**Background**

Beginners want a toy quadcopter with guarded propellers that survives indoor knocks and flies longer than the usual few minutes. We make moulded toys and will sell it ready to fly with our existing 2.4 GHz transmitter. We already buy a lithium polymer pouch cell for another toy, and this craft must use the same one.

**Goals**

- Fly for 30 minutes on one charge, at a mean draw of 21 W at most.
- Weigh 190 g ready to fly. It must stay under 250 g, the limit of the lightest European drone class.
- Measure nominally 420 mm across the corners, and fit a box of 400 × 400 × 100 mm inside.
- Take a 5 N push up or down at any motor, and a flat drop from 0.5 m onto a hard floor, without breaking.
- Survive a propeller caught in a curtain without burning a motor.
- Let the user change the battery without tools, with no way to insert it wrongly.
- Charge within 8 hours from a 5 V USB supply.
- Let the user replace propellers and guards with one small cross-head screwdriver.
- Start and stop from one button on top.

**Constraints**

- Volume: 30,000 a year.
- Cell: 3.8 V, 2,800 mAh, 11.5 × 25 × 77 mm, 46 g, 14 A at most. It may be charged only between 0 and 45 °C.
- Use: indoors or in calm, dry air, 0 to 40 °C.
- Works cost: 18 euros at most, without the transmitter.
- Our moulds may have one side pull at most.
- The assembly line drives its screws by hand and does not match or adjust fits.

# The design

**Thirty minutes from 10.6 Wh**

The cell holds 3.8 V × 2.8 Ah = 10.6 Wh, so half an hour allows 21 W. That figure sets the rotors. For a given lift, hover power falls as the propeller grows, roughly as one over its diameter. I take four two-blade propellers of 162 mm. For a craft of about 205 g I estimate 4,500 rpm, 6 mN·m per rotor and 19 W from the cell in hover, or 10.6 / 19 = 0.56 h. At 147 mm the draw would already be 19 × 162 / 147 = 21 W, with nothing left for climbing or an ageing cell.

Larger propellers would still fit the box. At its 400 mm limit they could reach about 185 mm and save 12% of the power, but the craft would then measure 480 mm across the corners instead of 420, and weigh more.

The motor is the next choice. A coreless brushed motor of 8.5 × 20 mm gives 1.5 mN·m at 2.2 A and 35,000 rpm. Driving the propeller directly, it falls short by a factor of four. Without gear losses a 135 mm propeller would keep to 21 W, but it still asks 6 × 135 / 162 = 5 mN·m. A brushless motor could give that, but each one needs six transistors where a brushed motor needs one. At 18 euros, 24 power transistors against four settles it, so I use brushed motors with one gear stage each.

The stage has module 0.3 and 11 teeth to 69, a ratio of 6.27. At 92% mesh efficiency the rotor gets 1.5 × 6.27 × 0.92 = 8.65 mN·m, against 6 in hover. The motor then turns at 4,500 × 6.27 = 28,200 rpm. At 5,400 rpm I estimate 295 g of lift, 1.4 times the weight, which is enough for a beginner.

The pinion is nylon and the wheel acetal, a pair that runs quietly with a trace of grease. Both are moulded and pressed on knurls. Their bores are held to ±0.032 mm, so that neither has to be matched on the line. That leaves the pinion at least 0.028 mm of grip, but the wheel's bore can reach 1.992 mm on a shank of 1.99. The height of the knurl under it isn't in the model yet, and must be set so that the wheel holds the peak of 12 mN·m warm and damp.

**Keeping the rotor upright**

Each rotor turns on a 2 mm stainless shaft in two MR52 bearings, with centres 17.3 mm apart in a moulded tower. The shaft is headed from wire and ground to 1.99 mm where it runs, so it slides through the seated bearings and no assembly force passes the balls. Lift pulls it up against a shim washer under the lower bearing. At rest the propeller's foot stands on the upper one, after 0.3 mm of end play.

A flat on the shaft drives the propeller and a 1.2 mm cross screw keeps it on. The blades pass more than 2 mm over the motor's hood.

**Arms that hide the wires**

The rotors stand on a 170 mm square, which leaves 8 mm between neighbouring blade circles. A one-piece cross would be over 200 mm square, and one broken arm would scrap all of it. I make four arms, each a hollow ABS upper half with the motor pod and a lower half with the gear cup. They are symmetrical, so one front pair and one rear pair of moulds serves both sides. Walls are 1 mm. The motor and lamp leads run inside.

Each arm stands on two spigots in the belly, with a 1.7 mm screw up into each. With 5 N at the rear motor, the moment at the outer spigot is 5 × 82.7 = 414 N·mm. The upper half alone has a section modulus of about 14 mm³ there, so it sees 30 MPa, against about 40 at yield, or some 35 on a day of 40 °C. The lower half helps. The same push is levered up to about eight times into a root screw, some 40 N.

**Guards that give way**

Full rings would need 22 mm between blade circles and would add about 10 g of rim. I let each rim run 187° round the outside only. The rim is a 3.6 mm PP rod on three spokes, 7.6 mm clear of the blade tips, while the spokes pass about 5 mm from them. Two hooks slide under lugs on the pod and one 1.4 mm screw holds the guard.

PP bends a long way before it breaks, which suits a guard. The price is softness: I estimate that 2 N on a spoke brings it to the blades. The skids are PP for the same reason. Each is screwed on at two pads, whose 8 mm heels take the leverage of a landing.

**A battery tunnel without a long side pull**

The cell goes into a welded ABS case that slides in from the tail. A closed tunnel in the belly would need a side core 79 mm long. Instead the belly is an open trough, formed straight from above, and a separate frame makes its roof and carries the flight board.

A square tooth under the case drops into a window in a tongue of the floor. The tongue is 14 mm wide and 1.1 mm thick, and the tooth sits 17.2 mm from its root. To free it takes about 3 × 2,200 × 1.55 × 1.1 / 17.2³ = 2.2 N. An off-centre rib on the case runs in a groove, so the pack enters one way only.

The charger and its USB socket are on a small board in the pack. They charge at 0.5 A, and only while the cell's thermistor reads 0 to 45 °C.

**Stopping a caught rotor**

A stalled motor would draw 3.8 / 0.42 = 9 A. The flight board has a shunt under each motor's transistor, by which the controller is to hold 3 A and shut all four motors off after 0.5 s. Four motors at the limit take 12 A, which is all that the battery connector is rated for; the cell allows 14 A. The button on top works the logic supply; without it, pull-downs hold all four transistors open.

**Putting it together**

Each arm is built on the bench: bearings, motor with pinion, shaft with wheel, pod cover, leads, lamp, lower half. The frame goes on the belly's pegs, then the arms, flight board, plugs, canopy, skids, propellers and guards. The pack slides in last. There are 41 thread-forming screws in three diameters. Motors with red and blue leads must go front left and rear right, and the leads' colour is the only check on that.

**Check against the brief**

- Flight time and draw: 33 minutes and 19 W by estimate, without the cage asked for below; to be tested. The cage may add 14 g at most, since at 219 g hover draws 19 × (219 / 205)^1.5 = 21 W, and its drag lowers that allowance.
- Mass: 190 g is missed. My sum is about 205 g, of which the pack is 56 g and the shells and arms 58 g. The 250 g limit is met. Saving 15 g would take a quarter of the shells and arms, whose walls are only 1 mm, so I ask the buyer: is 205 g acceptable, plus up to 14 g for the cage?
- Size: 354 × 354 × 85 mm, so the box is met. Across the corners it is 425 mm, 5 over the nominal 420.
- 5 N at a motor: the arm holds by calculation; the belly's pillars and screws are to be tested.
- Drop from 0.5 m: about 1 J into the skids; to be tested. A push on the middle of a skid is levered about three times into each of its screws.
- Caught propeller: the circuit allows for it, but it depends on firmware still to be written; to be tested.
- Battery: changed by hand and keyed, since with its rib the pack is 16.1 mm high and the tunnel only 15.2; met.
- Charging: about 6.5 hours by estimate; to be tested. The brief names no thermistor in the cell, so I ask the buyer whether it has one; if not, the pack needs its own.
- Propellers and guards: one cross-head screw each; met with the open guards, still to be shown with the cage, and one driver for both sizes is to be tried.
- One button and our transmitter: the button and its switch are there, but the firmware has to hold the supply on and let it go; to be tested, as is pairing.
- Dry use at 0 to 40 °C: to be tested. The pods have open vents and no seals, so hair and dust can reach the gears.
- Moulds: met with the open guards, still to be shown with the cage. The battery case needs one side pull for its front openings and the propellers one for their screw hole.
- Assembly: screws driven by hand, met; no matched fits, once the wheel's knurl is settled. The motors must still be sorted by the colour of their leads, and the presses, glue, solder and weld need bench fixtures.
- Cost: not costed, so 18 euros isn't shown; parts and labour have to be priced at 30,000 a year before release. Brushed motors, shared arm moulds and the open trough serve it.

Of four more weak spots I accept one, the motor change. The guards leave the blades open above, below and inboard, where they can cut a child's fingers, so safe guarding is missed. Before release the four guards must together form a cage that keeps fingers out on all sides and stays off the blades when the craft hits a wall; both are to be tested, as is the flight time with the cage's weight and drag. Still to be worked out are the gaps between its bars, their stiffness, the way in to the propellers' screws and how it is moulded, all within the 14 g and the box. A push up on a guard's rim is levered about five times into its small screw, which bites 2.8 mm deep. That stays open: its hold in a knock has to be worked out, and a thicker screw, or a longer one in a deeper lug, drawn if it falls short. A soft guard can touch a blade and stop the flight. Changing a motor means opening both the body and the arm.

The model below still has the open guards.

design.py (build123d, millimetres) builds the pieces and their assembly, and ends with product, the parts list, where each made piece names the folder of its shop programs. Its other words: bodies: what moves as one, the first standing still; joins: how the copies of a body hold; joints: a tree, each at 0 in the pose drawn; after: joints that move first; holds_by: the pair that keeps a setting, or hand, or load; stops: copies that meet at the end of a range; couples: gears, screws, belts and cables; followers: pushed along until they touch; cables: drawn only; order: each copy with the way it comes from, and how far; show: about six seconds of the product at work; comes_out: pulls right out; limbs: a latch, tab or flap that bends as part of its piece; yearly: how many are made in a year; spec: the ratings, loads, sizes and flows of such a product; drives: what moves each axis; balances: it walks, flies, swims or balances; tolerances: datums, sizes and fits that matter, by piece. Part 1 of 2:

FILE: design.py
"""Geared 420 mm quadcopter with rotor guards. The nose points to +y, the skids stand on z = 0.

Shells keep their height above the floor as z. Pieces of an arm have the rotor's axis as z and point outward along +x.
"""
import functools
import math

from build123d import *


# ---- Layout
ROTOR_XY = 85
ARM_REACH = ROTOR_XY * math.sqrt(2)
# name: heading of the arm, heading of the blades, hand (1 turns anticlockwise from above)
ROTORS = {"front left": (135, 53, -1), "front right": (45, 308, 1), "rear right": (-45, 43, -1), "rear left": (-135, 319, 1)}
WALL = 1
DRAFT = 1
PLAY = 0.1
SEAM_Z = 44

# ---- Thread-forming screws and their bosses
SCREW_D, PILOT_D, CLEAR_D, BOSS_D, WELL_D = 1.7, 1.35, 1.9, 3.7, 3.5
GUARD_SCREW_D, GUARD_PILOT_D = 1.4, 1.1
HUB_SCREW_D, HUB_PILOT_D = 1.2, 0.95
SCREW_HEADS = {1.7: (3.2, 1.4), 1.4: (2.7, 1.15), 1.2: (2.3, 1.0)}

# ---- Body. Outlines are the right half, nose to tail: x, y, corner radius
BODY_OUTLINE = [(0, 57.5, 60), (20, 54, 14), (38.6, 37.6, 6), (38.6, 23.6, 6), (26.6, 8.5, 8), (15.2, -57, 6.5), (0, -59.5, 36)]
CROWN_R, CROWN_Y, CROWN_Z = 130, 7, 65.7
CANOPY_LEAN = [14, 9, 9, 9, 9, 33]  # degrees, side by side from the nose
CANOPY_OPENING = [(0, 37.5, 0), (24, 37.5, 4), (27, 26, 4), (17, 12, 4), (9.2, -38, 4), (0, -38, 0)]
CANOPY_RIBS = [(10, 55.7, 80), (-10, 55.7, 100), (32.5, 15.9, -38), (-32.5, 15.9, -142), (17.8, -42, -10), (-17.8, -42, -170)]  # x, y, outward heading
PANEL_OUTLINE = [(0, 40.8, 0), (14, 40.4, 2), (24, 46.4, 2), (35.6, 36.2, 3), (35.6, 24.7, 3), (23, 9.3, 5), (13.2, -52.3, 6), (0, -54.6, 36)]
PANEL_PEGS = [(29.5, 32), (-29.5, 32), (17, 0), (-17, 0), (0, -42)]
PEG_D = 2
BUTTON_R, BUTTON_Y, BUTTON_SUNK = 5.6, 19.8, 0.2
BUTTON_FLANGE_Z, BUTTON_FLANGE_T, BUTTON_PLAY = 60.9, 1.2, 0.5  # play over its flange, so that it never holds the switch down
BUTTON_CUP_R, BUTTON_CUP_Z, BRIDGE_W = BUTTON_R + 1.8, BUTTON_FLANGE_Z - 0.6, 10
WINDOW_W, WINDOW_T, WINDOW_Y, WINDOW_FOOT_Z = 27, 1.8, 42.1, 52
BELLY_LEAN, TRAY_Z, TRAY_END_Y = 10, 33, -28
FRAME_Z, FRAME_T, RIB_T = 39.8, 1.2, 1.2
FRAME_TOP = FRAME_Z + FRAME_T
SHELL_SCREWS = [(25.5, 15, 29.5), (-25.5, 15, 29.5), (19.5, 45.5, TRAY_Z), (-19.5, 45.5, TRAY_Z)]  # x, y, mouth of the well
SHELL_SEAT_Z, TAIL_SCREW_Y, TAIL_SEAT_Z, TAIL_BOSS_Z = 38.5, -49, 41.4, 42.6
BAY_HALF, BAY_FLOOR_Z, BAY_FRONT_Y, BAY_WALL = 14.15, 24.6, 51, 1.1
FRAME_PEGS = [(20, 4), (-20, 4)]
LATCH_W, LATCH_ROOT_Y, LATCH_Y, LATCH_TAB_W, LATCH_TAB_Z = 14, -8, -25.2, 9, 20.1
TOOTH_W, TOOTH_H, TOOTH_CREST, TOOTH_RAMP, TOOTH_PLAY = 8, 1.3, 0.8, 25, 0.2  # the ramp in degrees
KEY_X, KEY_W, KEY_H = 11, 1.2, 1.3

# ---- Battery pack
PACK_Z, PACK_LID_Z, PACK_TOP_Z = 24.8, 38.6, 39.6
PACK_FRONT_Y, PACK_HALF, PACK_TAPER_Y = 45.4, 13.9, -42
PACK_GRIP_LOW, PACK_GRIP_HIGH = (8.7, -50.8), (12.8, -54.5)  # half width and y of the end face
GRIP_RIBS, GRIP_RIB_W, GRIP_RIB_H = (28.2, 31.2), 12, 0.6
CELL_SIZE, CELL_Y = (25, 77, 11.5), -2.9  # the case leaves a tenth of its thickness free for swelling
PACK_BOARD, PACK_BOARD_Y, PACK_BOARD_Z = (25.2, 7.2, 0.8), 40.65, 30.2
CONTACT_X, CONTACT_T, CONTACT_H, CONTACT_Z, CONTACT_L = 2.5, 0.5, 3.6, 34.4, 6.5  # blades of the battery connector
USB_NOTCH, CHARGE_LAMP_X = (8.8, 0.7), -7.6  # the flange of the micro-B socket overhangs the board in this notch
SOCKET_SIZE, CELL_PADS, THERMISTOR_PAD = (10, 6.8, 6.4), [(-9.8, -1.8), (9.8, -1.8)], (5.8, 2)
PLUG_W, PLUG_T, PLUG_Z = 12, 4, 31
PLUG_Y = BAY_FRONT_Y - PLAY - PLUG_T / 2

# ---- Flight board
BOARD_SIZE, BOARD_Y, BOARD_Z = (36, 50, 1), 17, 44.4
BOARD_TOP = BOARD_Z + BOARD_SIZE[2]
BOARD_NOSE = (18, 9.6)  # the tongue that carries the battery plug
BOARD_HOLES = [(sx * 14, sy * 22) for sx in (-1, 1) for sy in (-1, 1)]
# places on the board, in the order of ROTORS
MOTOR_SOCKETS = [(-13.6, 16), (13.6, 16), (13.6, -16), (-13.6, -16)]
LAMP_SOCKETS = [(-13, 7.6), (13, 7.6), (13, -7.6), (-13, -7.6)]
# housing, mated height and pitch of the connectors JST EH and Molex PicoBlade
MOTOR_CONNECTOR, LAMP_CONNECTOR = ((7.5, 3.8, 6), 8.1, 2.5), ((4.25, 3.2, 4.2), 5.7, 1.25)
SWITCH_W, SWITCH_H, SWITCH_BODY_H, SWITCH_KNOB_D, SWITCH_TRAVEL = 6, 5, 3.5, 3.5, 0.25
VOLTS, MOTOR_LIMIT = 3.8, 3  # the limit in amperes
BARO_AT, AERIAL_AT = (-12.5, 0), (9, -23)
AERIAL_D, AERIAL_L, AERIAL_RISE = 0.9, 32, 9
FOAM_D, FOAM_BORE, FOAM_T, FOAM_SQUEEZE, FOAM_CAP_D = 10.4, 4.4, 3, 0.8, 6.2

# ---- Arms: distances inboard from the rotor
ARM_ROOT = {"front": 82, "rear": 99}
ARM_PIP = {"front": 63, "rear": 79}
ARM_KINK, ARM_NECK, ARM_RISE = 49, 19, 3.5
ARM_HALF, ARM_FLARE = 4.2, 0.03
ARM_UP, ARM_DOWN, ARM_BEVEL = 5.5, 3, 1.2
ARM_SLOPE = math.degrees(math.atan(ARM_RISE / (ARM_KINK - ARM_NECK)))
ARM_SCREW, ARM_SEAT_Z = 54, 42.7
ROOT_SCREWS_AT = {"front": (78.7, 72.3), "rear": (95.7, 82.7)}
SPIGOT_D, SPIGOT_Z, ROOT_SEAT_Z = 3.4, 39, 37.6
SADDLE_HALF, SADDLE_KNEE, SADDLE_SLOPE = 6.4, 88.7, 22
ARM_CLIPS, WIRE_CLIPS, WIRE_INSET = (60, 67), (27, 46, 63.5), 2.5
MOTOR_WIRE_D, LAMP_WIRE_D = 0.8, 0.6
LAMP_AT, LAMP_BOARD, LENS_WINDOW, LENS_PEG_X = 35, (24, 5.6, 0.8), (13, 4.4), 7.6
LAMP_PADS = [(-10.3, 1.2), (-10.3, -1.2)]

# ---- Pods
POD_A, POD_B, POD_X, POD_DRAFT = 18, 14, -0.5, 2
POD_Z = SEAM_Z + ARM_RISE
DECK_Z = POD_Z + WALL
CUP_Z, CUP_BEVEL = 41.4, 1.3
CUP_VENTS = (35, 70, 103, 137)  # headings, on both sides
RIDGE_X, RIDGE_Z, ROOF_OUT, ROOF_IN, ROOF_T = 3, 61, 21, 14, 1.2
ROOF_SLOT_X, ROOF_SLOT_Y, ROOF_SLOT = 10, 2.5, (4.2, 1.9)
ROOF_NOTCHES, ROOF_NOTCH_IN = [(0, 34), (43, 24), (-43, 24)], 3.6  # heading and spread of the notches in the edge, and their depth
ROOF_EYE_AT, ROOF_EYE = (-4, 10), (3.2, 1.3)
POD_SCREWS, POD_SEAT_Z, POD_PEG_X = [(-10.5, 7.7), (-10.5, -7.7)], 42.8, 13.4
HOOD_Z, COLLAR_Z, DUCT_X, DUCT_W = 71, 65, -23.6, 4.8
TOWER_D, TOWER_Z, SLEEVE_D, SLEEVE_Z = 7.2, 67.3, 10.8, 60.6
LEAD_SLOT_X, LEAD_SLOT_W, SLEEVE_GAP = -22.1, 4, 4

# ---- Rotor drive
MODULE, PINION_TEETH, WHEEL_TEETH, SHIFT, BACKLASH = 0.3, 11, 69, 0.3, 0.06
RATIO = WHEEL_TEETH / PINION_TEETH
MESH_PLAY = 0.03  # on the centres: the mesh runs free and stays in gear 0.1 either way
MOTOR_X = -MODULE * (PINION_TEETH + WHEEL_TEETH) / 2 - MESH_PLAY
MOTOR_D, MOTOR_L, MOTOR_SHAFT_D, MOTOR_SHAFT_L = 8.5, 20, 1, 5  # coreless motor 8520
BEARING_BORE, BEARING_D, BEARING_W = 2, 5, 2.5  # MR52ZZ
BALL_D, BALL_CIRCLE_D = 0.8, 3.3
WASHER_D, WASHER_T = 3, 0.2  # it bears on the inner ring only
PRESS = 0.04
SHAFT_D, SHAFT_Z, SHAFT_L, SHAFT_HEAD, SHAFT_HOLE_D = 2, 43.6, 32, (3.2, 0.7), 1.3
JOURNAL_D = BEARING_BORE - 0.01  # the ground shank slides through both bearings once they are seated
FLAT_Y, FLAT_L = -0.6, 5
WHEEL_W, WHEEL_HUB_L, WHEEL_TEETH_Z = 2.2, POD_Z - WASHER_T - SHAFT_Z, 0.8
WHEEL_PIP_AT, WHEEL_PIP_D = (3.1, 36), 1.8  # radius and heading of the pip that takes the sprue
PINION_Z, PINION_W, PINION_BORE = 43.9, 3.2, 0.94
GEAR_BORE_BAND = [-0.032, 0.032]  # pinion and wheel grip their shafts all through this band, warm and damp too

# ---- Propellers
END_PLAY = 0.3
HUB_D, HUB_Z, HUB_TOP_Z, HUB_SCREW_Z, HUB_SEAT = 6.6, TOWER_Z + END_PLAY, 79.7, 72.8, 2.3
HUB_RECESS_D, HUB_PIP_D = 4.2, 2
PROP_R, BLADE_LAND, BLADE_CAMBER = 81, 0.8, 0.045  # the edges are blunt enough to fill
# radius, leading edge y and z, trailing edge y and z, thickness
BLADE = [(1, 2.5, 78.6, -2.5, 77.6, 2.2), (5.5, 3.6, 78.9, -2.8, 77.1, 2), (10, 5.1, 79.2, -5.8, 75.4, 1.8), (15, 6.4, 79.4, -11.4, 73.5, 1.5),
         (21, 7.5, 79.5, -13.8, 72.9, 1.3), (28, 8.1, 79.5, -13.4, 72.8, 1.3), (37, 8.3, 79.5, -12.3, 73.3, 1.2), (48, 8.1, 79.4, -10.8, 74.4, 1.2),
         (59, 7.4, 79.2, -9.1, 75.5, 1.1), (70, 6.5, 79, -7.4, 76.4, 1.1), (PROP_R, 5.4, 78.8, -5.7, 77.2, 1.1)]

# ---- Guards
RIM_R, RIM_D, RIM_Z, RIM_SPAN = 90.3, 3.6, 83.2, 187
SPOKE_W, SPOKE_H, SPOKE_Z, SPOKE_RUN = 2.6, 4, 50.3, 36
FLARE_W, FLARE_L = 4, 5
SPOKE_BENDS = [(76, 36), (19, 48)]  # radius, degrees
SPOKES = [(0, 0, 23.5), (72, 2.8, 19.2), (-72, -2.8, 19.2)]  # heading, offset to its left, start
GUARD_A, GUARD_B, GUARD_BEAD, GUARD_END_X = 24.4, 20.4, 3, 3
GUARD_Z, GUARD_T, GUARD_SEAT_Z, GUARD_WALL_Z, GUARD_GAP = 50.3, 1.3, 51.5, 55, 0.2
GUARD_SCREW_X, LUG_Y, HOOK_L, HOOK_T = 20.9, 18.2, 3.6, 1.7

# ---- Skids, the right one
SKID_W, SKID_T, SKID_PAD_D, SKID_PAD_H, SKID_FLANGE = 6, 4.4, 7, 5.2, 0.7
SKID_FEET = [(25, 35, 29), (19.1, -12, TRAY_Z)]  # where the pads meet the belly
SKID_HEEL, SKID_HEEL_W, SKID_SPIGOT_H, SKID_SEAT = 8, 4.4, 1.4, 3
SKID_KNEES = [(58.8, 52, 12.5), (56.5, -50, 14)]
SKID_X, SKID_RUNNER = 63.5, (43, -45.5)
SKID_BENDS = (2.5, 7.5, 5.8, 6.3, 7.5, 2.5)  # how far each bend reaches from its corner; the runner's rear bend reaches a little further than its front one


def tan(degrees):
    return math.tan(math.radians(degrees))


def polar(r, degrees):
    return r * math.cos(math.radians(degrees)), r * math.sin(math.radians(degrees))


def post(x, y, z_tip, z_root, d, draft=DRAFT):
    """A round boss or core pin, d across at its tip and wider toward its root."""
    length = abs(z_root - z_tip)
    at = Plane((x, y, z_tip), z_dir=(0, 0, z_root - z_tip))
    return Solid.make_cone(d / 2, d / 2 + length * tan(draft), length, at) if draft else Solid.make_cylinder(d / 2, length, at)


def pin(x, y, z0, z1, d):
    return post(x, y, z0, z1, d, 0)


def pilot(x, y, z_mouth, z_floor):
    """The cored hole for a shell screw."""
    return post(x, y, z_floor, z_mouth, PILOT_D - 0.05, 0.7)


def rib(x, y, z_tip, z_root, length, width, heading=0, draft=DRAFT):
    """A rib or slot, length by width at its tip and wider toward its root."""
    with BuildPart() as bar:
        with BuildSketch(Plane.XY.offset(z_tip)) as tip:
            with Locations((x, y)):
                Rectangle(length, width, rotation=heading)
        extrude(tip.sketch, z_root - z_tip, taper=-draft)
    return bar.part


def slab(x0, x1, y0, y1, z0, z1):
    return Solid.make_box(x1 - x0, y1 - y0, z1 - z0, Plane((x0, y0, z0)))


def turned(profile, x=0):
    """A solid of revolution about an upright axis, from points (radius, z)."""
    with BuildPart() as solid:
        with BuildSketch(Plane.XZ):
            Polygon(*[(x + r, z) for r, z in profile], align=None)
        revolve(axis=Axis((x, 0, 0), (0, 0, 1)))
    return solid.part


def outline(half, z, inset=0):
    """The face within a symmetric outline at height z. Each side moves in by inset, one number or one a side."""
    insets = list(inset) if isinstance(inset, list) else [inset] * (len(half) - 1)
    corners = [*half, *[(-x, y, r) for x, y, r in half[-2:0:-1]]]
    insets += insets[::-1]
    points = [Vector(x, y) for x, y, r in corners]
    ways = [(b - a).normalized() for a, b in zip(points, points[1:] + points[:1])]
    moved = []
    for k, point in enumerate(points):
        before, after = ways[k - 1], ways[k]
        turn = before.cross(after).Z
        if abs(turn) > 1e-6:
            moved.append((point + (after * -insets[k - 1] + before * insets[k]) / turn, corners[k][2]))
    with BuildSketch(Plane.XY.offset(z)) as plan:
        Polygon(*[(p.X, p.Y) for p, r in moved[::-1]], align=None)
        for p, r in moved:
            if r:
                fillet(plan.vertices().sort_by_distance(p)[0], r)
    return plan.sketch.face()


def ruled(*faces):
    return Solid.make_loft([face.outer_wire() for face in faces], ruled=True)


def crown(depth=0):
    """The ball whose cap is the top of the body, depth under the top panel's face."""
    return Solid.make_sphere(CROWN_R - depth, Plane((0, CROWN_Y, CROWN_Z - CROWN_R), x_dir=(0, 0, -1), z_dir=(1, 0, 0)))


def crown_z(x, y, depth=0):
    return CROWN_Z - CROWN_R + math.sqrt((CROWN_R - depth) ** 2 - x * x - (y - CROWN_Y) ** 2)


# ---- Places
ARMS = [Rot(0, 0, heading) * Pos(ARM_REACH, 0, 0) for heading, blades, hand in ROTORS.values()]
ARM_KINDS = [name.split()[0] for name in ROTORS]
PROPS = [Pos(arm.position) * Rot(0, 0, blades) for arm, (heading, blades, hand) in zip(ARMS, ROTORS.values())]
BOARD = Pos(0, BOARD_Y, BOARD_Z)
FLIP = Rot(180, 0, 0)


def seam_z(inboard):
    """Height of an arm's seam."""
    return SEAM_Z + ARM_RISE * min(max((ARM_KINK - inboard) / (ARM_KINK - ARM_NECK), 0), 1)


def arm_half(inboard):
    return ARM_HALF + ARM_FLARE * inboard


LAMP = Pos(-LAMP_AT, 0, seam_z(LAMP_AT) - ARM_DOWN + WALL) * Rot(0, -ARM_SLOPE, 0)


def on_arm(arm, x, y, z):
    return tuple(round(v, 2) for v in (arm * Pos(x, y, z)).position)


ROOT_SCREWS = [on_arm(arm, -inboard, 0, 0)[:2] for arm, kind in zip(ARMS, ARM_KINDS) for inboard in ROOT_SCREWS_AT[kind]]
SADDLE_SCREWS = ROOT_SCREWS[5::2]  # the rear arms' outer screws
SKID_HEADINGS = [math.degrees(math.atan2(knee[1] - foot[1], knee[0] - foot[0])) for foot, knee in zip(SKID_FEET, SKID_KNEES)]
FOAM_AT = (BARO_AT[0], BARO_AT[1] + BOARD_Y)


# ---- Arms and pods
def arm_bar(root, side, inset=0, past=0, tip=13):
    """The upper (side 1) or lower (side -1) half of an arm's bevelled bar; with inset, the room in it."""
    height = (ARM_UP if side > 0 else ARM_DOWN) - inset
    bevel = ARM_BEVEL - inset / 2
    sections = []
    for inboard in (root, ARM_KINK, ARM_NECK, tip):
        half = arm_half(inboard) - inset
        lean = half - (height - bevel) * tan(POD_DRAFT)
        right = [(half + past * tan(POD_DRAFT), -past), (lean, height - bevel), (lean - bevel, height)]
        points = [(-inboard, s * y, seam_z(inboard) + side * z) for s, run in ((1, right), (-1, right[::-1])) for y, z in run]
        sections.append(Wire.make_polygon(points))
    return Solid.make_loft(sections, ruled=True)


def arm_notches(side):
    """The ways of the four arms through the canopy's or the belly's wall. An arm lies on the floor of the belly's notch."""
    return [arm * Pos(0, 0, PLAY * (side < 0)) * (arm_bar(ARM_ROOT[kind] + 1, side, -PLAY, past=0.5) & slab(-110, 20 - ARM_ROOT[kind] + 6, -9, 9, 30, 60)) for arm, kind in zip(ARMS, ARM_KINDS)]


def pod_oval(z, inset=0):
    inset += abs(z - POD_Z) * tan(POD_DRAFT)
    return Face(Wire(Edge.make_ellipse(POD_A - inset, POD_B - inset, Plane((POD_X, 0, z)))))


def pod_cone(z0, z1, inset=0):
    return ruled(pod_oval(z0, inset), pod_oval(z1, inset))


def under_roof(depth=0):
    """All that lies under the pod's gabled roof, or depth below it."""
    z = RIDGE_Z - depth
    with BuildPart() as gable:
        with BuildSketch(Plane.XZ):
            Polygon((RIDGE_X, z), (RIDGE_X - 45, z - 45 * tan(ROOF_IN)), (RIDGE_X - 45, 20), (RIDGE_X + 45, 20), (RIDGE_X + 45, z - 45 * tan(ROOF_OUT)), align=None)
        extrude(amount=40, both=True)
    return gable.part


def arm_room(kind, inset=WALL):
    """The wire channel, which ends at the pod's wall."""
    return arm_bar(ARM_ROOT[kind] + 1, 1, inset, past=1) - rib(POD_X - POD_A + 9.7, 0, POD_Z - 2, RIDGE_Z, 20, 20)


def tower_bore():
    """The lower bearing seat and the bore up to the upper one."""
    seat, top = (BEARING_D - PRESS) / 2, POD_Z + BEARING_W
    return turned([(0, POD_Z - 1), (seat + 0.3, POD_Z - 1), (seat + 0.3, POD_Z), (seat, POD_Z + 0.3), (seat, top), (2.2, top), (2.05, TOWER_Z - BEARING_W), (0, TOWER_Z - BEARING_W)])


def cross_rib(inboard, foot, notch_w, notch_top):
    """A rib across the wire channel, with a notch for the wires on either side. Heights are from the seam."""
    z, half = seam_z(inboard), arm_half(inboard)
    with BuildPart() as web:
        add(rib(-inboard, 0, z + foot, z + ARM_UP, RIB_T, 2 * half, draft=0.6))
        add(arm_bar(ARM_ROOT["rear"], 1, WALL / 2, past=1), mode=Mode.INTERSECT)
        add([rib(-inboard, side * (half - WIRE_INSET), z + notch_top, z + foot - 1, 3, notch_w, draft=3) for side in (1, -1)], mode=Mode.SUBTRACT)
    return web.part


def make_arm(kind):
    root = ARM_ROOT[kind]
    seat, can = (BEARING_D - PRESS) / 2, MOTOR_D / 2 - PRESS
    # The motor's sleeve is three fingers with air between them
    with BuildPart() as sleeve:
        add(post(MOTOR_X, 0, SLEEVE_Z, POD_Z, SLEEVE_D, 0.8))
        for heading in (60, -60):
            x, y = polar(MOTOR_D / 2, heading)
            add(rib(MOTOR_X + x, y, DECK_Z, SLEEVE_Z + 1, 4, SLEEVE_GAP, heading), mode=Mode.SUBTRACT)
    with BuildPart() as arm:
        add(arm_bar(root, 1))
        add(pod_cone(POD_Z, RIDGE_Z) & under_roof(ROOF_T))
        add(arm_room(kind), mode=Mode.SUBTRACT)
        well = ruled(pod_oval(DECK_Z, WALL + 0.55), pod_oval(RIDGE_Z + 1, WALL - 0.1))
        add(well - rib(MOTOR_X - 6, 0, RIDGE_Z + 2, POD_Z, 10, SLEEVE_D - 1.2), mode=Mode.SUBTRACT)
        # Bearing tower and motor sleeve, tied by a web
        add([post(0, 0, TOWER_Z, POD_Z, TOWER_D, 0.7), sleeve.part, rib(-5.4, 0, 56, POD_Z, 5, WALL)])
        add(tower_bore(), mode=Mode.SUBTRACT)
        add(turned([(0, TOWER_Z - BEARING_W), (seat, TOWER_Z - BEARING_W), (seat, TOWER_Z - 0.25), (seat + 0.25, TOWER_Z), (0, TOWER_Z)]), mode=Mode.SUBTRACT)
        add(turned([(0, POD_Z), (2.4, POD_Z), (2.4, DECK_Z), (can + 0.01, DECK_Z), (can + 0.13, SLEEVE_Z - 0.5), (can + 0.25, SLEEVE_Z), (0, SLEEVE_Z)], MOTOR_X), mode=Mode.SUBTRACT)
        # A straight rib on each finger grips the motor
        crush = turned([(0, DECK_Z), (0.25, DECK_Z), (0.25, SLEEVE_Z - 3), (0.03, SLEEVE_Z - 2), (0, SLEEVE_Z - 2)])
        with Locations((MOTOR_X, 0)):
            with PolarLocations(can + 0.25, 3):
                add(crush)
        # The motor's plug drops through this slot behind the sleeve, and its leads then lie at the slot's end
        add(rib((LEAD_SLOT_X + MOTOR_X) / 2, 0, POD_Z, SLEEVE_Z + 1, MOTOR_X - LEAD_SLOT_X, LEAD_SLOT_W, draft=0.6), mode=Mode.SUBTRACT)
        # Cooling windows in the deck
        with BuildSketch(Plane.XY.offset(POD_Z)):
            with PolarLocations(8, 4, -93, 248):
                SlotOverall(5.6, 4, rotation=90)
        extrude(amount=WALL, mode=Mode.SUBTRACT)
        add([pin(x, y, POD_Z, DECK_Z, CLEAR_D) for x, y in POD_SCREWS], mode=Mode.SUBTRACT)
        add(pin(POD_PEG_X, 0, POD_Z, DECK_Z, PEG_D + PLAY), mode=Mode.SUBTRACT)
        # Three lugs carry the guard: one takes its screw, and its hooks slide under the other two
        with BuildSketch(Plane.XY.offset(POD_Z)):
            with Locations((GUARD_SCREW_X - 1.8, 0)):
                SlotOverall(7, 4.4)
            with Locations((GUARD_END_X - 0.6, 0)):
                RectangleRounded(6, 2 * LUG_Y, 0.8)
            with Locations((POD_X, 0)):
                Ellipse(POD_A - 0.6, POD_B - 0.6, mode=Mode.SUBTRACT)
        extrude(amount=GUARD_Z - POD_Z)
        add(pin(GUARD_SCREW_X, 0, POD_Z, GUARD_Z, GUARD_PILOT_D), mode=Mode.SUBTRACT)
        add([pin(GUARD_END_X + 0.2, side * (LUG_Y - 2.2), POD_Z, GUARD_Z, PEG_D) for side in (1, -1)], mode=Mode.SUBTRACT)
        # The root's two bosses are tied to the side walls, and reach down as spigots into frame and belly
        top = SEAM_Z + ARM_UP
        for inboard in ROOT_SCREWS_AT[kind]:
            foot = SPIGOT_Z + PLAY
            add([cross_rib(inboard, 0, 1.2, 2.6), post(-inboard, 0, foot + 0.3, top - 0.5, SPIGOT_D, 0.6), post(-inboard, 0, foot, foot + 0.3, SPIGOT_D - 0.6, 45)])
            add(pilot(-inboard, 0, foot, foot + 7.4), mode=Mode.SUBTRACT)
        # A boss for the cover's screw, clips for the motor's leads, and two posts that hold the lamp board down
        add(post(-ARM_SCREW, 0, SEAM_Z, top - 0.5, BOSS_D))
        add(pilot(-ARM_SCREW, 0, SEAM_Z, top - WALL), mode=Mode.SUBTRACT)
        add([cross_rib(inboard, 2.2, MOTOR_WIRE_D, 3.7) for inboard in WIRE_CLIPS])
        for inboard in (LAMP_AT - 4, LAMP_AT + 4):
            stub = post(-inboard, 0, seam_z(inboard) - 1, seam_z(inboard) + ARM_UP - 0.5, 1.6)
            add(stub - LAMP * slab(-9, 9, -3, 3, -2, WALL + LAMP_BOARD[2] + 0.02))
        add(turned([(0, top - 0.2), (0.9, top - 0.2), (0.9, top), (0.6, top + 0.3), (0, top + 0.3)], -ARM_PIP[kind]))
    return arm.part


def make_front_arm():
    return make_arm("front")


def make_rear_arm():
    return make_arm("rear")


def cup_body(inset=0, past=0):
    """The gear cup under a pod; with inset, the room in it."""
    z = CUP_Z + inset
    return ruled(pod_oval(z, inset + CUP_BEVEL - inset / 2), pod_oval(z + CUP_BEVEL - inset / 2, inset), pod_oval(POD_Z + past, inset - 2 * past * tan(POD_DRAFT)))


def cup_vents():
    """Slots round the cup's lower edge."""
    places = [Pos(POD_X, 0, 0) * Pos(POD_A * math.cos(math.radians(a)), POD_B * math.sin(math.radians(a)), 0) for a in (*CUP_VENTS, *[-a for a in CUP_VENTS])]
    return [rib(p.position.X, p.position.Y, CUP_Z + 2.9, CUP_Z - 1, 8, 1.9, math.degrees(math.atan2(p.position.Y / POD_B ** 2, (p.position.X - POD_X) / POD_A ** 2)), 3) for p in places]


def arm_cover_room(kind, inset=WALL):
    return arm_bar(ARM_ROOT[kind] + 1, -1, inset, past=2) - rib(POD_X - POD_A + 9.7, 0, POD_Z + 3, CUP_Z, 20, 20)


def make_arm_cover(kind):
    root = ARM_ROOT[kind]
    floor = SEAM_Z - ARM_DOWN
    with BuildPart() as cover:
        add(arm_bar(root, -1))
        add(cup_body())
        add([arm_cover_room(kind), cup_body(WALL, 1)], mode=Mode.SUBTRACT)
        add(cup_vents(), mode=Mode.SUBTRACT)
        with BuildSketch(Plane.XY.offset(CUP_Z)):
            Circle(2.2)
            with PolarLocations(6, 5):
                Circle(2.2)
        extrude(amount=WALL, mode=Mode.SUBTRACT)
        # Tubes for the pod's screws, and a peg that locates the cup
        for x, y in POD_SCREWS:
            add([post(x, y, POD_Z, CUP_Z + 0.5, BOSS_D), rib(x - 1, y * 1.2, POD_Z, CUP_Z + 0.5, 3.4, 3.2, math.copysign(124, y)) & cup_body(0.5)])
            add(post(x, y, POD_SEAT_Z + WALL, CUP_Z + 0.3, WELL_D + 1.9) & cup_body(0.5))
            add([pin(x, y, CUP_Z - 1, POD_Z, CLEAR_D), post(x, y, POD_SEAT_Z, CUP_Z - 1, WELL_D - 0.1)], mode=Mode.SUBTRACT)
        add([post(POD_PEG_X, 0, POD_Z, CUP_Z + 0.5, 2.8), post(POD_PEG_X, 0, DECK_Z + 0.3, POD_Z, PEG_D - PLAY, 2)])
        add(post(-ARM_SCREW, 0, SEAM_Z, floor + 0.5, WELL_D + 2))
        add([pin(-ARM_SCREW, 0, floor, SEAM_Z, CLEAR_D), *[pin(-inboard, 0, floor, SEAM_Z, SPIGOT_D + 0.3) for inboard in ROOT_SCREWS_AT[kind]]], mode=Mode.SUBTRACT)
        add(post(-ARM_SCREW, 0, ARM_SEAT_Z, floor, WELL_D), mode=Mode.SUBTRACT)
        # Cross ribs key into the arm, and are notched for the wires
        for inboard in ARM_CLIPS:
            half = arm_half(inboard) - WALL
            with BuildSketch(Plane.YZ.offset(-inboard)):
                Polygon((-half + 0.5, floor + 0.5), (-half - 0.4, floor + 1.5), (-half - 0.4, SEAM_Z), (-half + PLAY, SEAM_Z), (-half + 0.3, SEAM_Z + 1.3), (-half + 1.3, SEAM_Z + 1.3), (-half + 1.5, floor + 1.8), (0, floor + 1.8), (0, floor + 0.5), align=None)
                mirror(about=Plane.YZ)
            extrude(amount=WALL / 2, both=True)
        with BuildSketch(Plane.XY.offset(floor)):  # window for the lamp's lens
            with Locations((-LAMP_AT, 0)):
                SlotOverall(LENS_WINDOW[0] + 0.3, LENS_WINDOW[1] + PLAY)
        extrude(amount=ARM_RISE + ARM_DOWN, mode=Mode.SUBTRACT)
    return cover.part


def make_front_arm_cover():
    return make_arm_cover("front")


def make_rear_arm_cover():
    return make_arm_cover("rear")


def duct(inset=0):
    """The fairing that takes the motor leads down to the arm; with inset, the way through it."""
    foot, top = POD_Z + 3 - inset, HOOD_Z - 0.2 - inset
    with BuildPart() as fairing:
        with BuildSketch(Plane.XZ) as side:
            Polygon((MOTOR_X - 2, foot), (MOTOR_X - 2, top), (DUCT_X + 2.2 + inset, top), (DUCT_X - 0.3 + inset, foot), align=None)
            fillet(side.vertices().group_by(Axis.Y)[-1].sort_by(Axis.X)[0], 2.6 - inset)
        extrude(amount=DUCT_W, both=True)
        add(rib(MOTOR_X, 0, HOOD_Z, foot - 1, 40, DUCT_W - 0.5 - 2 * inset), mode=Mode.INTERSECT)
    return fairing.part


def pod_cover_room():
    """The hollows for the motor, the bearing tower and the leads. The hood centres the motor's end and holds it down."""
    rear = DECK_Z + MOTOR_L + PLAY
    hood = turned([(0, 50), (5.75, 50), (5.5, 61), (MOTOR_D / 2 + PLAY / 2, rear), (3.6, rear), (3.4, HOOD_Z - WALL), (0, HOOD_Z - WALL)], MOTOR_X)
    collar = turned([(0, 50), (4.9, 50), (4.1, COLLAR_Z - WALL), (TOWER_D / 2 + 0.15, COLLAR_Z - WALL), (TOWER_D / 2 + 0.15, COLLAR_Z), (0, COLLAR_Z)])
    return [hood, collar, duct(WALL)]


def make_pod_cover():
    with BuildPart() as cover:
        add(pod_cone(POD_Z, RIDGE_Z + 1) & under_roof())
        chamfer([e for f in cover.faces().filter_by(GeomType.PLANE) if f.normal_at().Z > 0.5 for e in f.edges() if e.geom_type != GeomType.LINE], 0.45)
        # Motor hood, collar round the bearing tower, and the web between them
        add(turned([(0, 53), (6.75, 53), (6.5, 61), (5.5, HOOD_Z - 2), (5.1, HOOD_Z - 0.7), (4.2, HOOD_Z), (0, HOOD_Z)], MOTOR_X))
        add(turned([(0, 55), (5.7, 55), (5.15, COLLAR_Z - 0.5), (4.7, COLLAR_Z), (0, COLLAR_Z)]))
        add(rib(-6, 0, COLLAR_Z - 1, 55, 5, 5.2, draft=3))
        add(under_roof(ROOF_T), mode=Mode.SUBTRACT)
        add(duct() - (pod_cone(POD_Z, RIDGE_Z, -PLAY) & under_roof(ROOF_T)) - arm_bar(ARM_ROOT["front"], 1, -PLAY / 2))
        for x, y in POD_SCREWS:
            add(post(x, y, DECK_Z, RIDGE_Z, BOSS_D - 0.3, 0.6) & under_roof(ROOF_T / 2))
            add(pilot(x, y, DECK_Z, 55), mode=Mode.SUBTRACT)
        add(pod_cover_room(), mode=Mode.SUBTRACT)
        # Vents: four windows and an eye in the hood, two slots, two eyes and three notches in the roof
        for heading in (48, 128, -48, -128):
            x, y = polar(5.2, heading)
            add(rib(MOTOR_X + x, y, 65, HOOD_Z + 1, 5.4, 1.9, heading, 2), mode=Mode.SUBTRACT)
        add(pin(MOTOR_X, 0, HOOD_Z - 2, HOOD_Z, 2.2), mode=Mode.SUBTRACT)
        with BuildSketch(Plane.XY.offset(50)):
            with Locations((POD_X, 0)):
                Ellipse(POD_A + 1, POD_B + 1)
                Ellipse(POD_A - ROOF_NOTCH_IN, POD_B - ROOF_NOTCH_IN, mode=Mode.SUBTRACT)
            with BuildSketch(mode=Mode.INTERSECT):
                for heading, spread in ROOF_NOTCHES:
                    Polygon(polar(5, heading - spread / 2), polar(25, heading - spread / 2), polar(25, heading + spread / 2), polar(5, heading + spread / 2), align=None)
            with Locations((ROOF_SLOT_X, ROOF_SLOT_Y), (ROOF_SLOT_X, -ROOF_SLOT_Y)):
                SlotOverall(*ROOF_SLOT)
            with Locations(*[(ROOF_EYE_AT[0], side * ROOF_EYE_AT[1]) for side in (1, -1)]):
                SlotOverall(*ROOF_EYE)
        extrude(amount=RIDGE_Z - 50, mode=Mode.SUBTRACT)
    return cover.part


def make_lamp_lens():
    length, width = LENS_WINDOW
    with BuildPart() as lens:
        with BuildSketch():
            RectangleRounded(2 * LENS_PEG_X + 2.6, LAMP_BOARD[1], 1)
        extrude(amount=WALL)
        with BuildSketch():
            SlotOverall(length, width)
        extrude(amount=-1.6, taper=8)
        with BuildSketch(Plane.XY.offset(WALL)):
            SlotOverall(length - 1.8, width - 1.8)
        extrude(amount=-1.6, taper=5, mode=Mode.SUBTRACT)
        add([post(x, 0, WALL + 1.1, WALL, 1.1, 2) for x in (-LENS_PEG_X, LENS_PEG_X)])
    return lens.part


def make_lamp_board():
    with BuildPart() as board:
        with BuildSketch():
            RectangleRounded(*LAMP_BOARD[:2], 1)
            with Locations((-LENS_PEG_X, 0), (LENS_PEG_X, 0)):
                Circle(0.65, mode=Mode.SUBTRACT)
        extrude(amount=LAMP_BOARD[2])
    return board.part


# ---- Rotor drive
def gear_face(teeth, shift):
    """Involute teeth of 20 degrees, one of them centred on +x."""
    pitch = MODULE * teeth / 2
    base, tip, root = pitch * math.cos(math.radians(20)), pitch + MODULE * (1 + shift), pitch - MODULE * (1.25 - shift)
    involute = lambda r: math.tan(math.acos(min(base / r, 1))) - math.acos(min(base / r, 1))
    thick = MODULE * (math.pi / 2 + 2 * shift * tan(20)) - BACKLASH / 2
    half = lambda r: math.degrees(thick / (2 * pitch) + involute(pitch) - involute(r))
    flank = [max(base, root), (max(base, root) + tip) / 2, tip]
    with BuildSketch() as gear:
        with BuildLine():
            for k in range(teeth):
                at, step = 360 * k / teeth, 360 / teeth
                for side in (-1, 1):
                    ThreePointArc(*[polar(r, at + side * half(r)) for r in flank])
                    if base > root:
                        Line(polar(root, at + side * half(root)), polar(base, at + side * half(base)))
                Line(polar(tip, at - half(tip)), polar(tip, at + half(tip)))
                Line(polar(root, at + half(root)), polar(root, at + step - half(root)))
        make_face()
    return gear.sketch


def make_gear_wheel():
    low, high = WHEEL_TEETH_Z, WHEEL_TEETH_Z + WHEEL_W
    with BuildPart() as wheel:
        extrude(Pos(0, 0, low) * gear_face(WHEEL_TEETH, -SHIFT), WHEEL_W, dir=(0, 0, 1))
        add([post(0, 0, low + 0.6, low, 17.2, 5), post(0, 0, high - 0.6, high, 17.2, 5)], mode=Mode.SUBTRACT)
        with PolarLocations(5.5, 5):
            Cylinder(2.1, 3 * WHEEL_HUB_L, mode=Mode.SUBTRACT)
        add(turned([(0, 0), (2.2, 0), (2.3, low + 0.6), (2.3, high - 0.6), (2.2, high + 0.2), (1.85, WHEEL_HUB_L), (0, WHEEL_HUB_L)]))
        add(post(*polar(*WHEEL_PIP_AT), 0, low + 0.8, WHEEL_PIP_D))
        bore = (SHAFT_D - PRESS) / 2
        add(turned([(0, 0), (bore + 0.25, 0), (bore, 0.3), (bore, WHEEL_HUB_L), (0, WHEEL_HUB_L)]), mode=Mode.SUBTRACT)
    return wheel.part


def make_pinion():
    with BuildPart() as pinion:
        extrude(gear_face(PINION_TEETH, SHIFT), PINION_W, dir=(0, 0, 1))
        bore = PINION_BORE / 2
        add(turned([(0, 0), (bore, 0), (bore, PINION_W - 0.2), (bore + 0.15, PINION_W), (0, PINION_W)]), mode=Mode.SUBTRACT)
    return pinion.part


def make_rotor_shaft():  # knurled under the wheel, with a flat that clocks and drives the propeller
    head_d, head_h = SHAFT_HEAD
    with BuildPart() as shaft:
        add(turned([(0, -head_h), (head_d / 2 - 0.2, -head_h), (head_d / 2, 0.2 - head_h), (head_d / 2, 0), (JOURNAL_D / 2, 0), (JOURNAL_D / 2, SHAFT_L - 0.3), (SHAFT_D / 2 - 0.2, SHAFT_L), (0, SHAFT_L)]))
        with Locations(Pos(0, 0, HUB_SCREW_Z - SHAFT_Z) * Rot(90, 0, 0)):
            Cylinder(SHAFT_HOLE_D / 2, 2 * SHAFT_D, mode=Mode.SUBTRACT)
        add(slab(-SHAFT_D, SHAFT_D, -SHAFT_D, FLAT_Y, SHAFT_L - FLAT_L, SHAFT_L), mode=Mode.SUBTRACT)
    return shaft.part


def camber_point(row, share):
    """A point of a blade section's middle line, from the trailing edge (0) to the leading edge (1)."""
    r, lead_y, lead_z, trail_y, trail_z, thick = row
    rise = 4 * BLADE_CAMBER * (lead_y - trail_y) * share * (1 - share)
    return Vector(r, trail_y + (lead_y - trail_y) * share, trail_z + (lead_z - trail_z) * share + rise)


def blade_section(row):
    trail, middle, lead = (camber_point(row, share) for share in (0, 0.5, 1))
    land, bulge = Vector(0, 0, BLADE_LAND / 2), Vector(0, 0, row[5] / 2)
    return Wire([Edge.make_three_point_arc(trail + land, middle + bulge, lead + land), Edge.make_line(lead + land, lead - land),
                 Edge.make_three_point_arc(lead - land, middle - bulge, trail - land), Edge.make_line(trail - land, trail + land)])


def hub_screw_way():
    """Seat and pilot for the cross screw, which goes in from -y and bites on both sides of the shaft."""
    way = turned([(0, -3.6), (HUB_PILOT_D / 2, -3.6), (HUB_PILOT_D / 2, HUB_SEAT), (1.25, HUB_SEAT), (1.35, 5), (0, 5)])
    return Pos(0, 0, HUB_SCREW_Z) * Rot(90, 0, 0) * way


@functools.cache
def make_propeller_ccw():
    with BuildPart() as blade:
        add(Solid.make_loft([blade_section(row) for row in BLADE]))
        with BuildSketch(Plane.XY.offset(HUB_Z)):  # the tip's corners are rounded
            with Locations((PROP_R, 0)):
                Rectangle(12, 24)
            with BuildSketch(mode=Mode.SUBTRACT) as tip:
                Polygon((PROP_R - 7, -7.6), (PROP_R - 0.1, -5.1), (PROP_R - 0.1, 4.9), (PROP_R - 7, 7.1), align=None)
                fillet(tip.vertices().group_by(Axis.X)[-1], 3)
        extrude(amount=20, mode=Mode.SUBTRACT)
    # The bore has the shaft's flat, and its floor stops on the shaft's end where the screw's holes line up
    r, bore, floor = HUB_D / 2, SHAFT_D / 2 + 0.02, SHAFT_Z + SHAFT_L
    with BuildPart() as socket:
        add(turned([(0, HUB_Z), (bore + 0.15, HUB_Z), (bore, HUB_Z + 0.3), (bore, floor), (0, floor)]))
        with BuildSketch(Plane.YZ):
            flat, ramp = FLAT_Y - 0.02, floor - FLAT_L + 0.2
            Polygon((flat, floor), (-r, floor), (-r, ramp), (flat - 0.5, ramp), (flat, ramp + 0.7), align=None)
        extrude(amount=r, both=True, mode=Mode.SUBTRACT)
    with BuildPart() as propeller:
        # At rest the hub's narrow foot stands on the upper bearing's inner ring
        add(turned([(0, HUB_Z), (WASHER_D / 2, HUB_Z), (WASHER_D / 2 + 0.05, HUB_Z + 0.4), (2.7, HUB_Z + 1.4), (2.9, HUB_TOP_Z - 4.6), (r, HUB_TOP_Z - 3.3), (r, HUB_TOP_Z - 0.4), (r - 0.4, HUB_TOP_Z + 0.3), (0, HUB_TOP_Z + 0.3)]))
        with PolarLocations(0, 2):
            add(blade.part)
        add(post(0, 0, HUB_TOP_Z - 1.6, HUB_TOP_Z + 1, HUB_RECESS_D, 5), mode=Mode.SUBTRACT)
        add(post(0, 0, HUB_TOP_Z + 0.3, HUB_TOP_Z - 1.8, HUB_PIP_D))
        add(socket.part, mode=Mode.SUBTRACT)
        add(hub_screw_way(), mode=Mode.SUBTRACT)
    return propeller.part


def make_propeller_cw():
    with BuildPart() as propeller:
        add(make_propeller_ccw().mirror(Plane.YZ))
    return propeller.part


# ---- Guard and skids
def spoke_line(start, top=RIM_Z + 1.5):
    """A spoke's middle line in the xz plane, from the radius start up to the height top."""
    with BuildLine() as line:
        run = Line((start, SPOKE_Z), (SPOKE_RUN, SPOKE_Z))
        for radius, angle in SPOKE_BENDS:
            run = JernArc(run @ 1, run % 1, radius, angle)
        Line(run @ 1, run @ 1 + (run % 1) * ((top - (run @ 1).Y) / (run % 1).Y))
    return Plane.XZ * line.wire()


def hook_ways():
    """The room over the toe of each of the guard's hooks, where the pod's lug lies, and the toe's lead-in."""
    rooms = [rib(GUARD_END_X - 3, side * (LUG_Y - 2.8), POD_Z - 0.03, RIDGE_Z, 6, 6, draft=2) for side in (1, -1)]
    return [*rooms, *[rib(GUARD_END_X - HOOK_L - 0.7, side * (LUG_Y - 2.8), POD_Z - 0.5, POD_Z, 1, 4.7, draft=50) for side in (1, -1)]]


def make_guard():
    """It slides on from outboard: two hooks pass under the pod's side lugs, and one screw keeps it there."""
    spokes = []
    for heading, offset, start in SPOKES:
        line = spoke_line(start)
        with BuildPart() as spoke:
            with BuildSketch(Plane((start, 0, SPOKE_Z), x_dir=(0, 0, 1), z_dir=(1, 0, 0))):
                Ellipse(SPOKE_H / 2, SPOKE_W / 2)
            sweep(path=line)
            chamfer(spoke.faces().filter_by(GeomType.PLANE).sort_by(Axis.Z)[-1].edges(), 0.6)
            # It flares where it meets the rim
            for back, width in ((1.5 + FLARE_L, SPOKE_W - 0.3), (1.5, FLARE_W)):
                with BuildSketch(Plane(line @ 1 - (line % 1) * back, x_dir=(0, 1, 0), z_dir=line % 1)):
                    Ellipse(width / 2, SPOKE_W / 2 - 0.3)
            loft(ruled=True)
        spokes.append(Rot(0, 0, heading) * Pos(0, offset, 0) * spoke.part)
    with BuildPart() as rim:
        with BuildSketch(Plane.XZ.rotated((0, 0, -RIM_SPAN / 2))):
            with Locations((RIM_R, RIM_Z)):
                with PolarLocations(0, 1, 270):
                    Circle(RIM_D / 2)
        revolve(axis=Axis.Z, revolution_arc=RIM_SPAN)
        fillet([e for f in rim.faces().filter_by(GeomType.PLANE) for e in f.edges()], 0.9)
    with BuildPart() as guard:
        # Collar: a flange with a bead along its edge, and a wall that hugs the pod
        with BuildSketch(Plane.XY.offset(GUARD_Z)):
            Ellipse(GUARD_A - 1, GUARD_B - 1)
        extrude(amount=GUARD_T)
        with BuildSketch(Plane.XY.offset(SPOKE_Z)):
            Ellipse(GUARD_A, GUARD_B)
            Ellipse(GUARD_A - 1.5, GUARD_B - 1.5, mode=Mode.SUBTRACT)
        extrude(amount=GUARD_BEAD / 2, both=True)
        add(ruled(pod_oval(GUARD_Z + 1, -1.9), pod_oval(GUARD_WALL_Z, -1.3)))
        add(pod_cone(POD_Z, RIDGE_Z, -GUARD_GAP), mode=Mode.SUBTRACT)
        add(rib(GUARD_END_X - HOOK_L + 0.3 - 20, 0, POD_Z, RIDGE_Z, 40, 60, draft=2), mode=Mode.SUBTRACT)
        add([rib(GUARD_END_X - HOOK_L / 2 - 0.1, side * (GUARD_B - 2.5), POD_Z - HOOK_T, SPOKE_Z, HOOK_L, 5.2) for side in (1, -1)])
        add(hook_ways(), mode=Mode.SUBTRACT)
        add([pin(GUARD_SCREW_X, 0, POD_Z, GUARD_WALL_Z, GUARD_SCREW_D + 0.2), post(GUARD_SCREW_X, 0, GUARD_SEAT_Z, GUARD_WALL_Z, 2.9)], mode=Mode.SUBTRACT)
        add(spokes)
        add(rim.part)
    return guard.part


def skid_runs():
    """The right skid's bar from the front pad to the rear one: for each straight and bend, planes across it with a level x axis."""
    pads = [Vector(x, y, z - SKID_PAD_H / 2) for x, y, z in SKID_FEET]
    knees = [Vector(knee) for knee in SKID_KNEES]
    outs = [pad + Vector(knee.X - pad.X, knee.Y - pad.Y).normalized() * 7 for pad, knee in zip(pads, knees)]
    corners = [pads[0], outs[0], knees[0], *[Vector(SKID_X, y, SKID_T / 2) for y in SKID_RUNNER], knees[1], outs[1], pads[1]]
    edges, last = [], corners[0]
    for before, corner, after, reach in zip(corners, corners[1:], corners[2:], SKID_BENDS):
        start, end = (corner + (other - corner).normalized() * reach for other in (before, after))
        edges += [Edge.make_line(last, start), Edge.make_bezier(start, corner, end)]
        last = end
    edges.append(Edge.make_line(last, corners[-1]))
    shares = lambda edge: (0, 1) if edge.geom_type == GeomType.LINE else [k / 6 for k in range(7)]
    return [[Plane(edge @ s, x_dir=Vector(0, 0, 1).cross(edge % s), z_dir=edge % s) for s in shares(edge)] for edge in edges]


def lofted_runs(runs):
    """One solid through runs of sections, each of which starts with the last section of the run before."""
    sides = [face for run in runs for face in Shell.make_loft(run).faces()]
    return Solid(Shell([Face(runs[0][0]), *sides, Face(runs[-1][-1])])).fix()


@functools.cache
def make_right_skid():
    flank = [(SKID_W / 2 * x, SKID_T / 2 * y) for x, y in (polar(1, 90 + 30 * k) for k in range(7))]
    oval = Wire([Edge.make_spline([(side * x, side * y) for x, y in flank], [(-side, 0), (side, 0)]) for side in (1, -1)])
    with BuildPart() as skid:
        add(lofted_runs([[at * oval for at in run] for run in skid_runs()]))
        with BuildSketch(Plane.XY.offset(SKID_T / 2)):  # a thin flange runs along the runner's inner side
            with Locations((SKID_X - SKID_FLANGE - 1, sum(SKID_RUNNER) / 2)):
                RectangleRounded(SKID_W - 2, SKID_RUNNER[0] - SKID_RUNNER[1] - 12, 1.5)
        extrude(amount=0.7, both=True)
        # Each pad takes a spigot of the belly, and a heel along the leg bears the landing's leverage
        for (x, y, z), heading in zip(SKID_FEET, SKID_HEADINGS):
            middle = z - SKID_PAD_H / 2
            add(Pos(x, y, 0) * turned([(0, z), (SKID_PAD_D / 2 - 0.1, z), (SKID_PAD_D / 2, middle + 0.6), (SKID_PAD_D / 2, middle - 0.6), (SKID_PAD_D / 2 - 0.1, z - SKID_PAD_H), (0, z - SKID_PAD_H)]))
            dx, dy = polar(SKID_HEEL / 2, heading)
            add(rib(x + dx, y + dy, z, middle - 0.4, SKID_HEEL, SKID_HEEL_W, heading, 2))
            add([pin(x, y, z - SKID_PAD_H, z, CLEAR_D), post(x, y, z - SKID_SEAT, z - SKID_PAD_H, WELL_D), post(x, y, z - SKID_SPIGOT_H, z, SPIGOT_D + PLAY, 4)], mode=Mode.SUBTRACT)
    return skid.part


def make_left_skid():
    with BuildPart() as skid:
        add(make_right_skid().mirror(Plane.YZ))
    return skid.part


# ---- Body
def canopy_body(inset=0, past=0):
    """The canopy's outside; with inset, the room in it."""
    levels = [outline(BODY_OUTLINE, z, [inset / math.cos(math.radians(lean)) + (z - SEAM_Z) * tan(lean) for lean in CANOPY_LEAN]) for z in (SEAM_Z - past, CROWN_Z)]
    return ruled(*levels) & crown(WALL + inset)


def canopy_wells():
    """The hollows of the button's cup and of the barometer's cap, both open to the top."""
    return [hexagon(BUTTON_CUP_R, BUTTON_CUP_Z, CROWN_Z + 1, -DRAFT), post(*FOAM_AT, BOARD_TOP + FOAM_T - FOAM_SQUEEZE + WALL, CROWN_Z + 1, FOAM_CAP_D - 1.8, 0.6)]

def make_canopy():
    with BuildPart() as canopy:
        add(canopy_body())
        add(canopy_body(WALL, 1), mode=Mode.SUBTRACT)
        inside = canopy_body(WALL / 2, 4)
        # Screw bosses, sockets for the top panel's pegs, and ribs that locate it in the belly
        for x, y, foot, deep in [*[(x, y, FRAME_TOP, 6) for x, y, mouth in SHELL_SCREWS], (0, TAIL_SCREW_Y, TAIL_BOSS_Z, 5.6)]:
            add(post(x, y, foot, CROWN_Z, BOSS_D - 0.1, 0.6) & inside)
            add(pilot(x, y, foot, foot + deep), mode=Mode.SUBTRACT)
        for x, y in PANEL_PEGS:
            add(post(x, y, crown_z(x, y) - 4.4, CROWN_Z, PEG_D + 2.2) & inside)
            add(pin(x, y, crown_z(x, y) - 5, CROWN_Z, PEG_D + 2 * PLAY), mode=Mode.SUBTRACT)
        for x, y, heading in CANOPY_RIBS:
            dx, dy = polar(-2.9, heading)
            add(rib(x + dx, y + dy, SEAM_Z - 1.5, SEAM_Z + 0.1, 2.6, WALL, heading))
            dx, dy = polar(-2.2, heading)
            add(rib(x + dx, y + dy, SEAM_Z, CROWN_Z, 4, WALL, heading, 0.6) & inside)
        # A bridge over the opening carries a cup, in which the panel traps the power button, and a cap for the barometer's foam
        with BuildSketch(Plane.XY.offset(SEAM_Z + 6)):
            add(outline(CANOPY_OPENING, 0))
            with Locations((0, FOAM_AT[1] + 0.5)):
                Rectangle(60, BRIDGE_W, mode=Mode.SUBTRACT)
        extrude(amount=CROWN_Z - SEAM_Z, mode=Mode.SUBTRACT)
        add(hexagon(BUTTON_CUP_R + 1.1, BUTTON_CUP_Z - WALL, CROWN_Z, -DRAFT) & crown(WALL + 0.2))
        add(post(*FOAM_AT, BOARD_TOP + FOAM_T - FOAM_SQUEEZE, CROWN_Z, FOAM_CAP_D, 0.6) & inside)
        add([*canopy_wells(), pin(0, BUTTON_Y, BUTTON_CUP_Z - WALL, BUTTON_CUP_Z, 2 * BUTTON_R - 2)], mode=Mode.SUBTRACT)
        add(slab(-WINDOW_W / 2 - 0.05, WINDOW_W / 2 + 0.05, WINDOW_Y - WINDOW_T / 2 - 0.05, WINDOW_Y + WINDOW_T / 2 + 0.05, WINDOW_FOOT_Z, CROWN_Z), mode=Mode.SUBTRACT)
        add(arm_notches(1), mode=Mode.SUBTRACT)
    return canopy.part


def hexagon(r, z0, z1, draft=0):
    """A six-sided prism about the power button's axis."""
    with BuildPart() as prism:
        for z in (z0, z1):
            with BuildSketch(Plane.XY.offset(z)) as plan:
                with Locations((0, BUTTON_Y)):
                    RegularPolygon(r - (z - z0) * tan(draft), 6, rotation=30)
                fillet(plan.vertices(), 0.8)
        loft(ruled=True)
    return prism.part


def make_power_button():
    with BuildPart() as button:
        add(hexagon(BUTTON_R + PLAY, BUTTON_FLANGE_Z, CROWN_Z + 1, DRAFT) & crown(BUTTON_SUNK))
        chamfer(button.faces().filter_by(GeomType.SPHERE)[0].edges(), 0.3)
        # A flange keeps it under the panel, and a stem stands on the switch
        add(hexagon(BUTTON_R + 1.3, BUTTON_FLANGE_Z, BUTTON_FLANGE_Z + BUTTON_FLANGE_T))
        add(hexagon(BUTTON_R - 1.1, BUTTON_FLANGE_Z, CROWN_Z, DRAFT) & crown(BUTTON_SUNK + 1.1), mode=Mode.SUBTRACT)
        add(post(0, BUTTON_Y, BOARD_TOP + SWITCH_H, crown_z(0, BUTTON_Y, BUTTON_SUNK + 0.6), 2.2, 0.6))
    return button.part


def make_top_panel():
    with BuildPart() as panel:
        extrude(outline(PANEL_OUTLINE, SEAM_Z), CROWN_Z - SEAM_Z + 1, dir=(0, 0, 1))
        add(crown(), mode=Mode.INTERSECT)
        chamfer(panel.faces().filter_by(GeomType.SPHERE)[0].edges(), 0.4)
        add(crown(WALL), mode=Mode.SUBTRACT)
        # A skirt under the six-sided opening guides the power button
        add(hexagon(BUTTON_R + 1.5, BUTTON_FLANGE_Z + BUTTON_FLANGE_T + BUTTON_PLAY, CROWN_Z) & crown(WALL / 2))
        add(hexagon(BUTTON_R + 0.3, BUTTON_FLANGE_Z, CROWN_Z), mode=Mode.SUBTRACT)
        add([pin(x, y, crown_z(x, y) - 4.2, crown_z(x, y, WALL * 0.7), PEG_D) for x, y in PANEL_PEGS])
    return panel.part


def make_light_window():
    half, front = WINDOW_W / 2, WINDOW_Y + WINDOW_T / 2
    with BuildPart() as window:
        with BuildSketch(Plane.XZ.offset(-front)):
            with BuildLine():
                shoulder = crown_z(half + 1.5, front, 2 * WALL)
                top = ThreePointArc(*[(x, crown_z(x, WINDOW_Y, 0.1)) for x in (-half, 0, half)])
                # Shoulders bear under the canopy, and a light guide reaches down toward the nose lamp
                Polyline(top @ 1, (half, shoulder), (half + 1.5, shoulder), (half + 1.5, shoulder - 1.5), (3, WINDOW_FOOT_Z), (-3, WINDOW_FOOT_Z), (-half - 1.5, shoulder - 1.5), (-half - 1.5, shoulder), (-half, shoulder), top @ 0)
            make_face()
        extrude(amount=WINDOW_T, dir=(0, -1, 0))
    return window.part


def belly_plan(z, inset=0):
    return outline(BODY_OUTLINE, z, inset + (SEAM_Z - z) * tan(BELLY_LEAN))


def belly_tray(inset=0, past=0):
    """The belly's tray, shallow under the tail; with inset, the room in it."""
    tray = ruled(belly_plan(TRAY_Z + inset, inset), belly_plan(SEAM_Z + past, inset))
    step = inset * FRAME_T / WALL
    return tray - rib(0, TRAY_END_Y + step - 20, FRAME_Z + step, BAY_FLOOR_Z - 5, 80, 40)


def bay_room():
    """The battery's tunnel, open toward the tail."""
    end = TRAY_END_Y - 0.1
    return rib(0, (BAY_FRONT_Y + end) / 2, BAY_FLOOR_Z, SEAM_Z + 1, 2 * BAY_HALF, BAY_FRONT_Y - end, draft=0.6)


def key_groove():
    """The groove in the bay's floor for the pack's rib, with a flared mouth."""
    with BuildPart() as groove:
        with BuildSketch(Plane.XY.offset(PACK_Z - KEY_H - 0.4)):
            half, mouth = KEY_W / 2 + PLAY, TRAY_END_Y - 0.1
            right = [(half + 0.4, mouth), (half, mouth + 3), (half, PACK_FRONT_Y)]
            Polygon(*[(KEY_X + x, y) for x, y in right], *[(KEY_X - x, y) for x, y in right[::-1]], align=None)
        extrude(amount=KEY_H + 1, taper=-DRAFT)
    return groove.part


def saddle(inset=0, past=0):
    """The belly's bracket under a rear arm, in the arm's place; with inset, the room in it."""
    tip, top, half = -ROOT_SCREWS_AT["rear"][1], SEAM_Z - ARM_DOWN + past, SADDLE_HALF - inset
    with BuildPart() as bracket:
        for z in (TRAY_Z + inset, top):
            lean = (SEAM_Z - ARM_DOWN - z) * tan(POD_DRAFT)
            right = [(-ARM_REACH + 12, half - lean), (-SADDLE_KNEE, half - lean), (tip + 3.4 - inset - lean, 2.6 - 0.65 * (inset + lean))]
            with BuildSketch(Plane.XY.offset(z)) as plan:
                Polygon(*[(x, -y) for x, y in right], *right[::-1], align=None)
                fillet(plan.vertices().group_by(Axis.X)[-1], 2.5 - inset)
        loft(ruled=True)
        split(bisect_by=Plane((-SADDLE_KNEE, 0, TRAY_Z + inset), z_dir=(-tan(SADDLE_SLOPE), 0, 1)))
    return bracket.part


def saddles(inset=0, past=0):
    """Both brackets, from the bay's wall outward."""
    return [arm * saddle(inset, past) - slab(-BAY_HALF - 0.7, BAY_HALF + 0.7, -60, 60, BAY_FLOOR_Z, SEAM_Z + 2) for arm in ARMS[2:]]


def belly_wells():
    """The wells that sink the heads of the shell screws and the arms' root screws."""
    return [*[post(x, y, SHELL_SEAT_Z, mouth - 1, WELL_D, 0.7) for x, y, mouth in SHELL_SCREWS], post(0, TAIL_SCREW_Y, TAIL_SEAT_Z, FRAME_Z - 1, WELL_D),
            *[post(x, y, ROOT_SEAT_Z, TRAY_Z - 1, WELL_D, 0.7) for x, y in ROOT_SCREWS]]
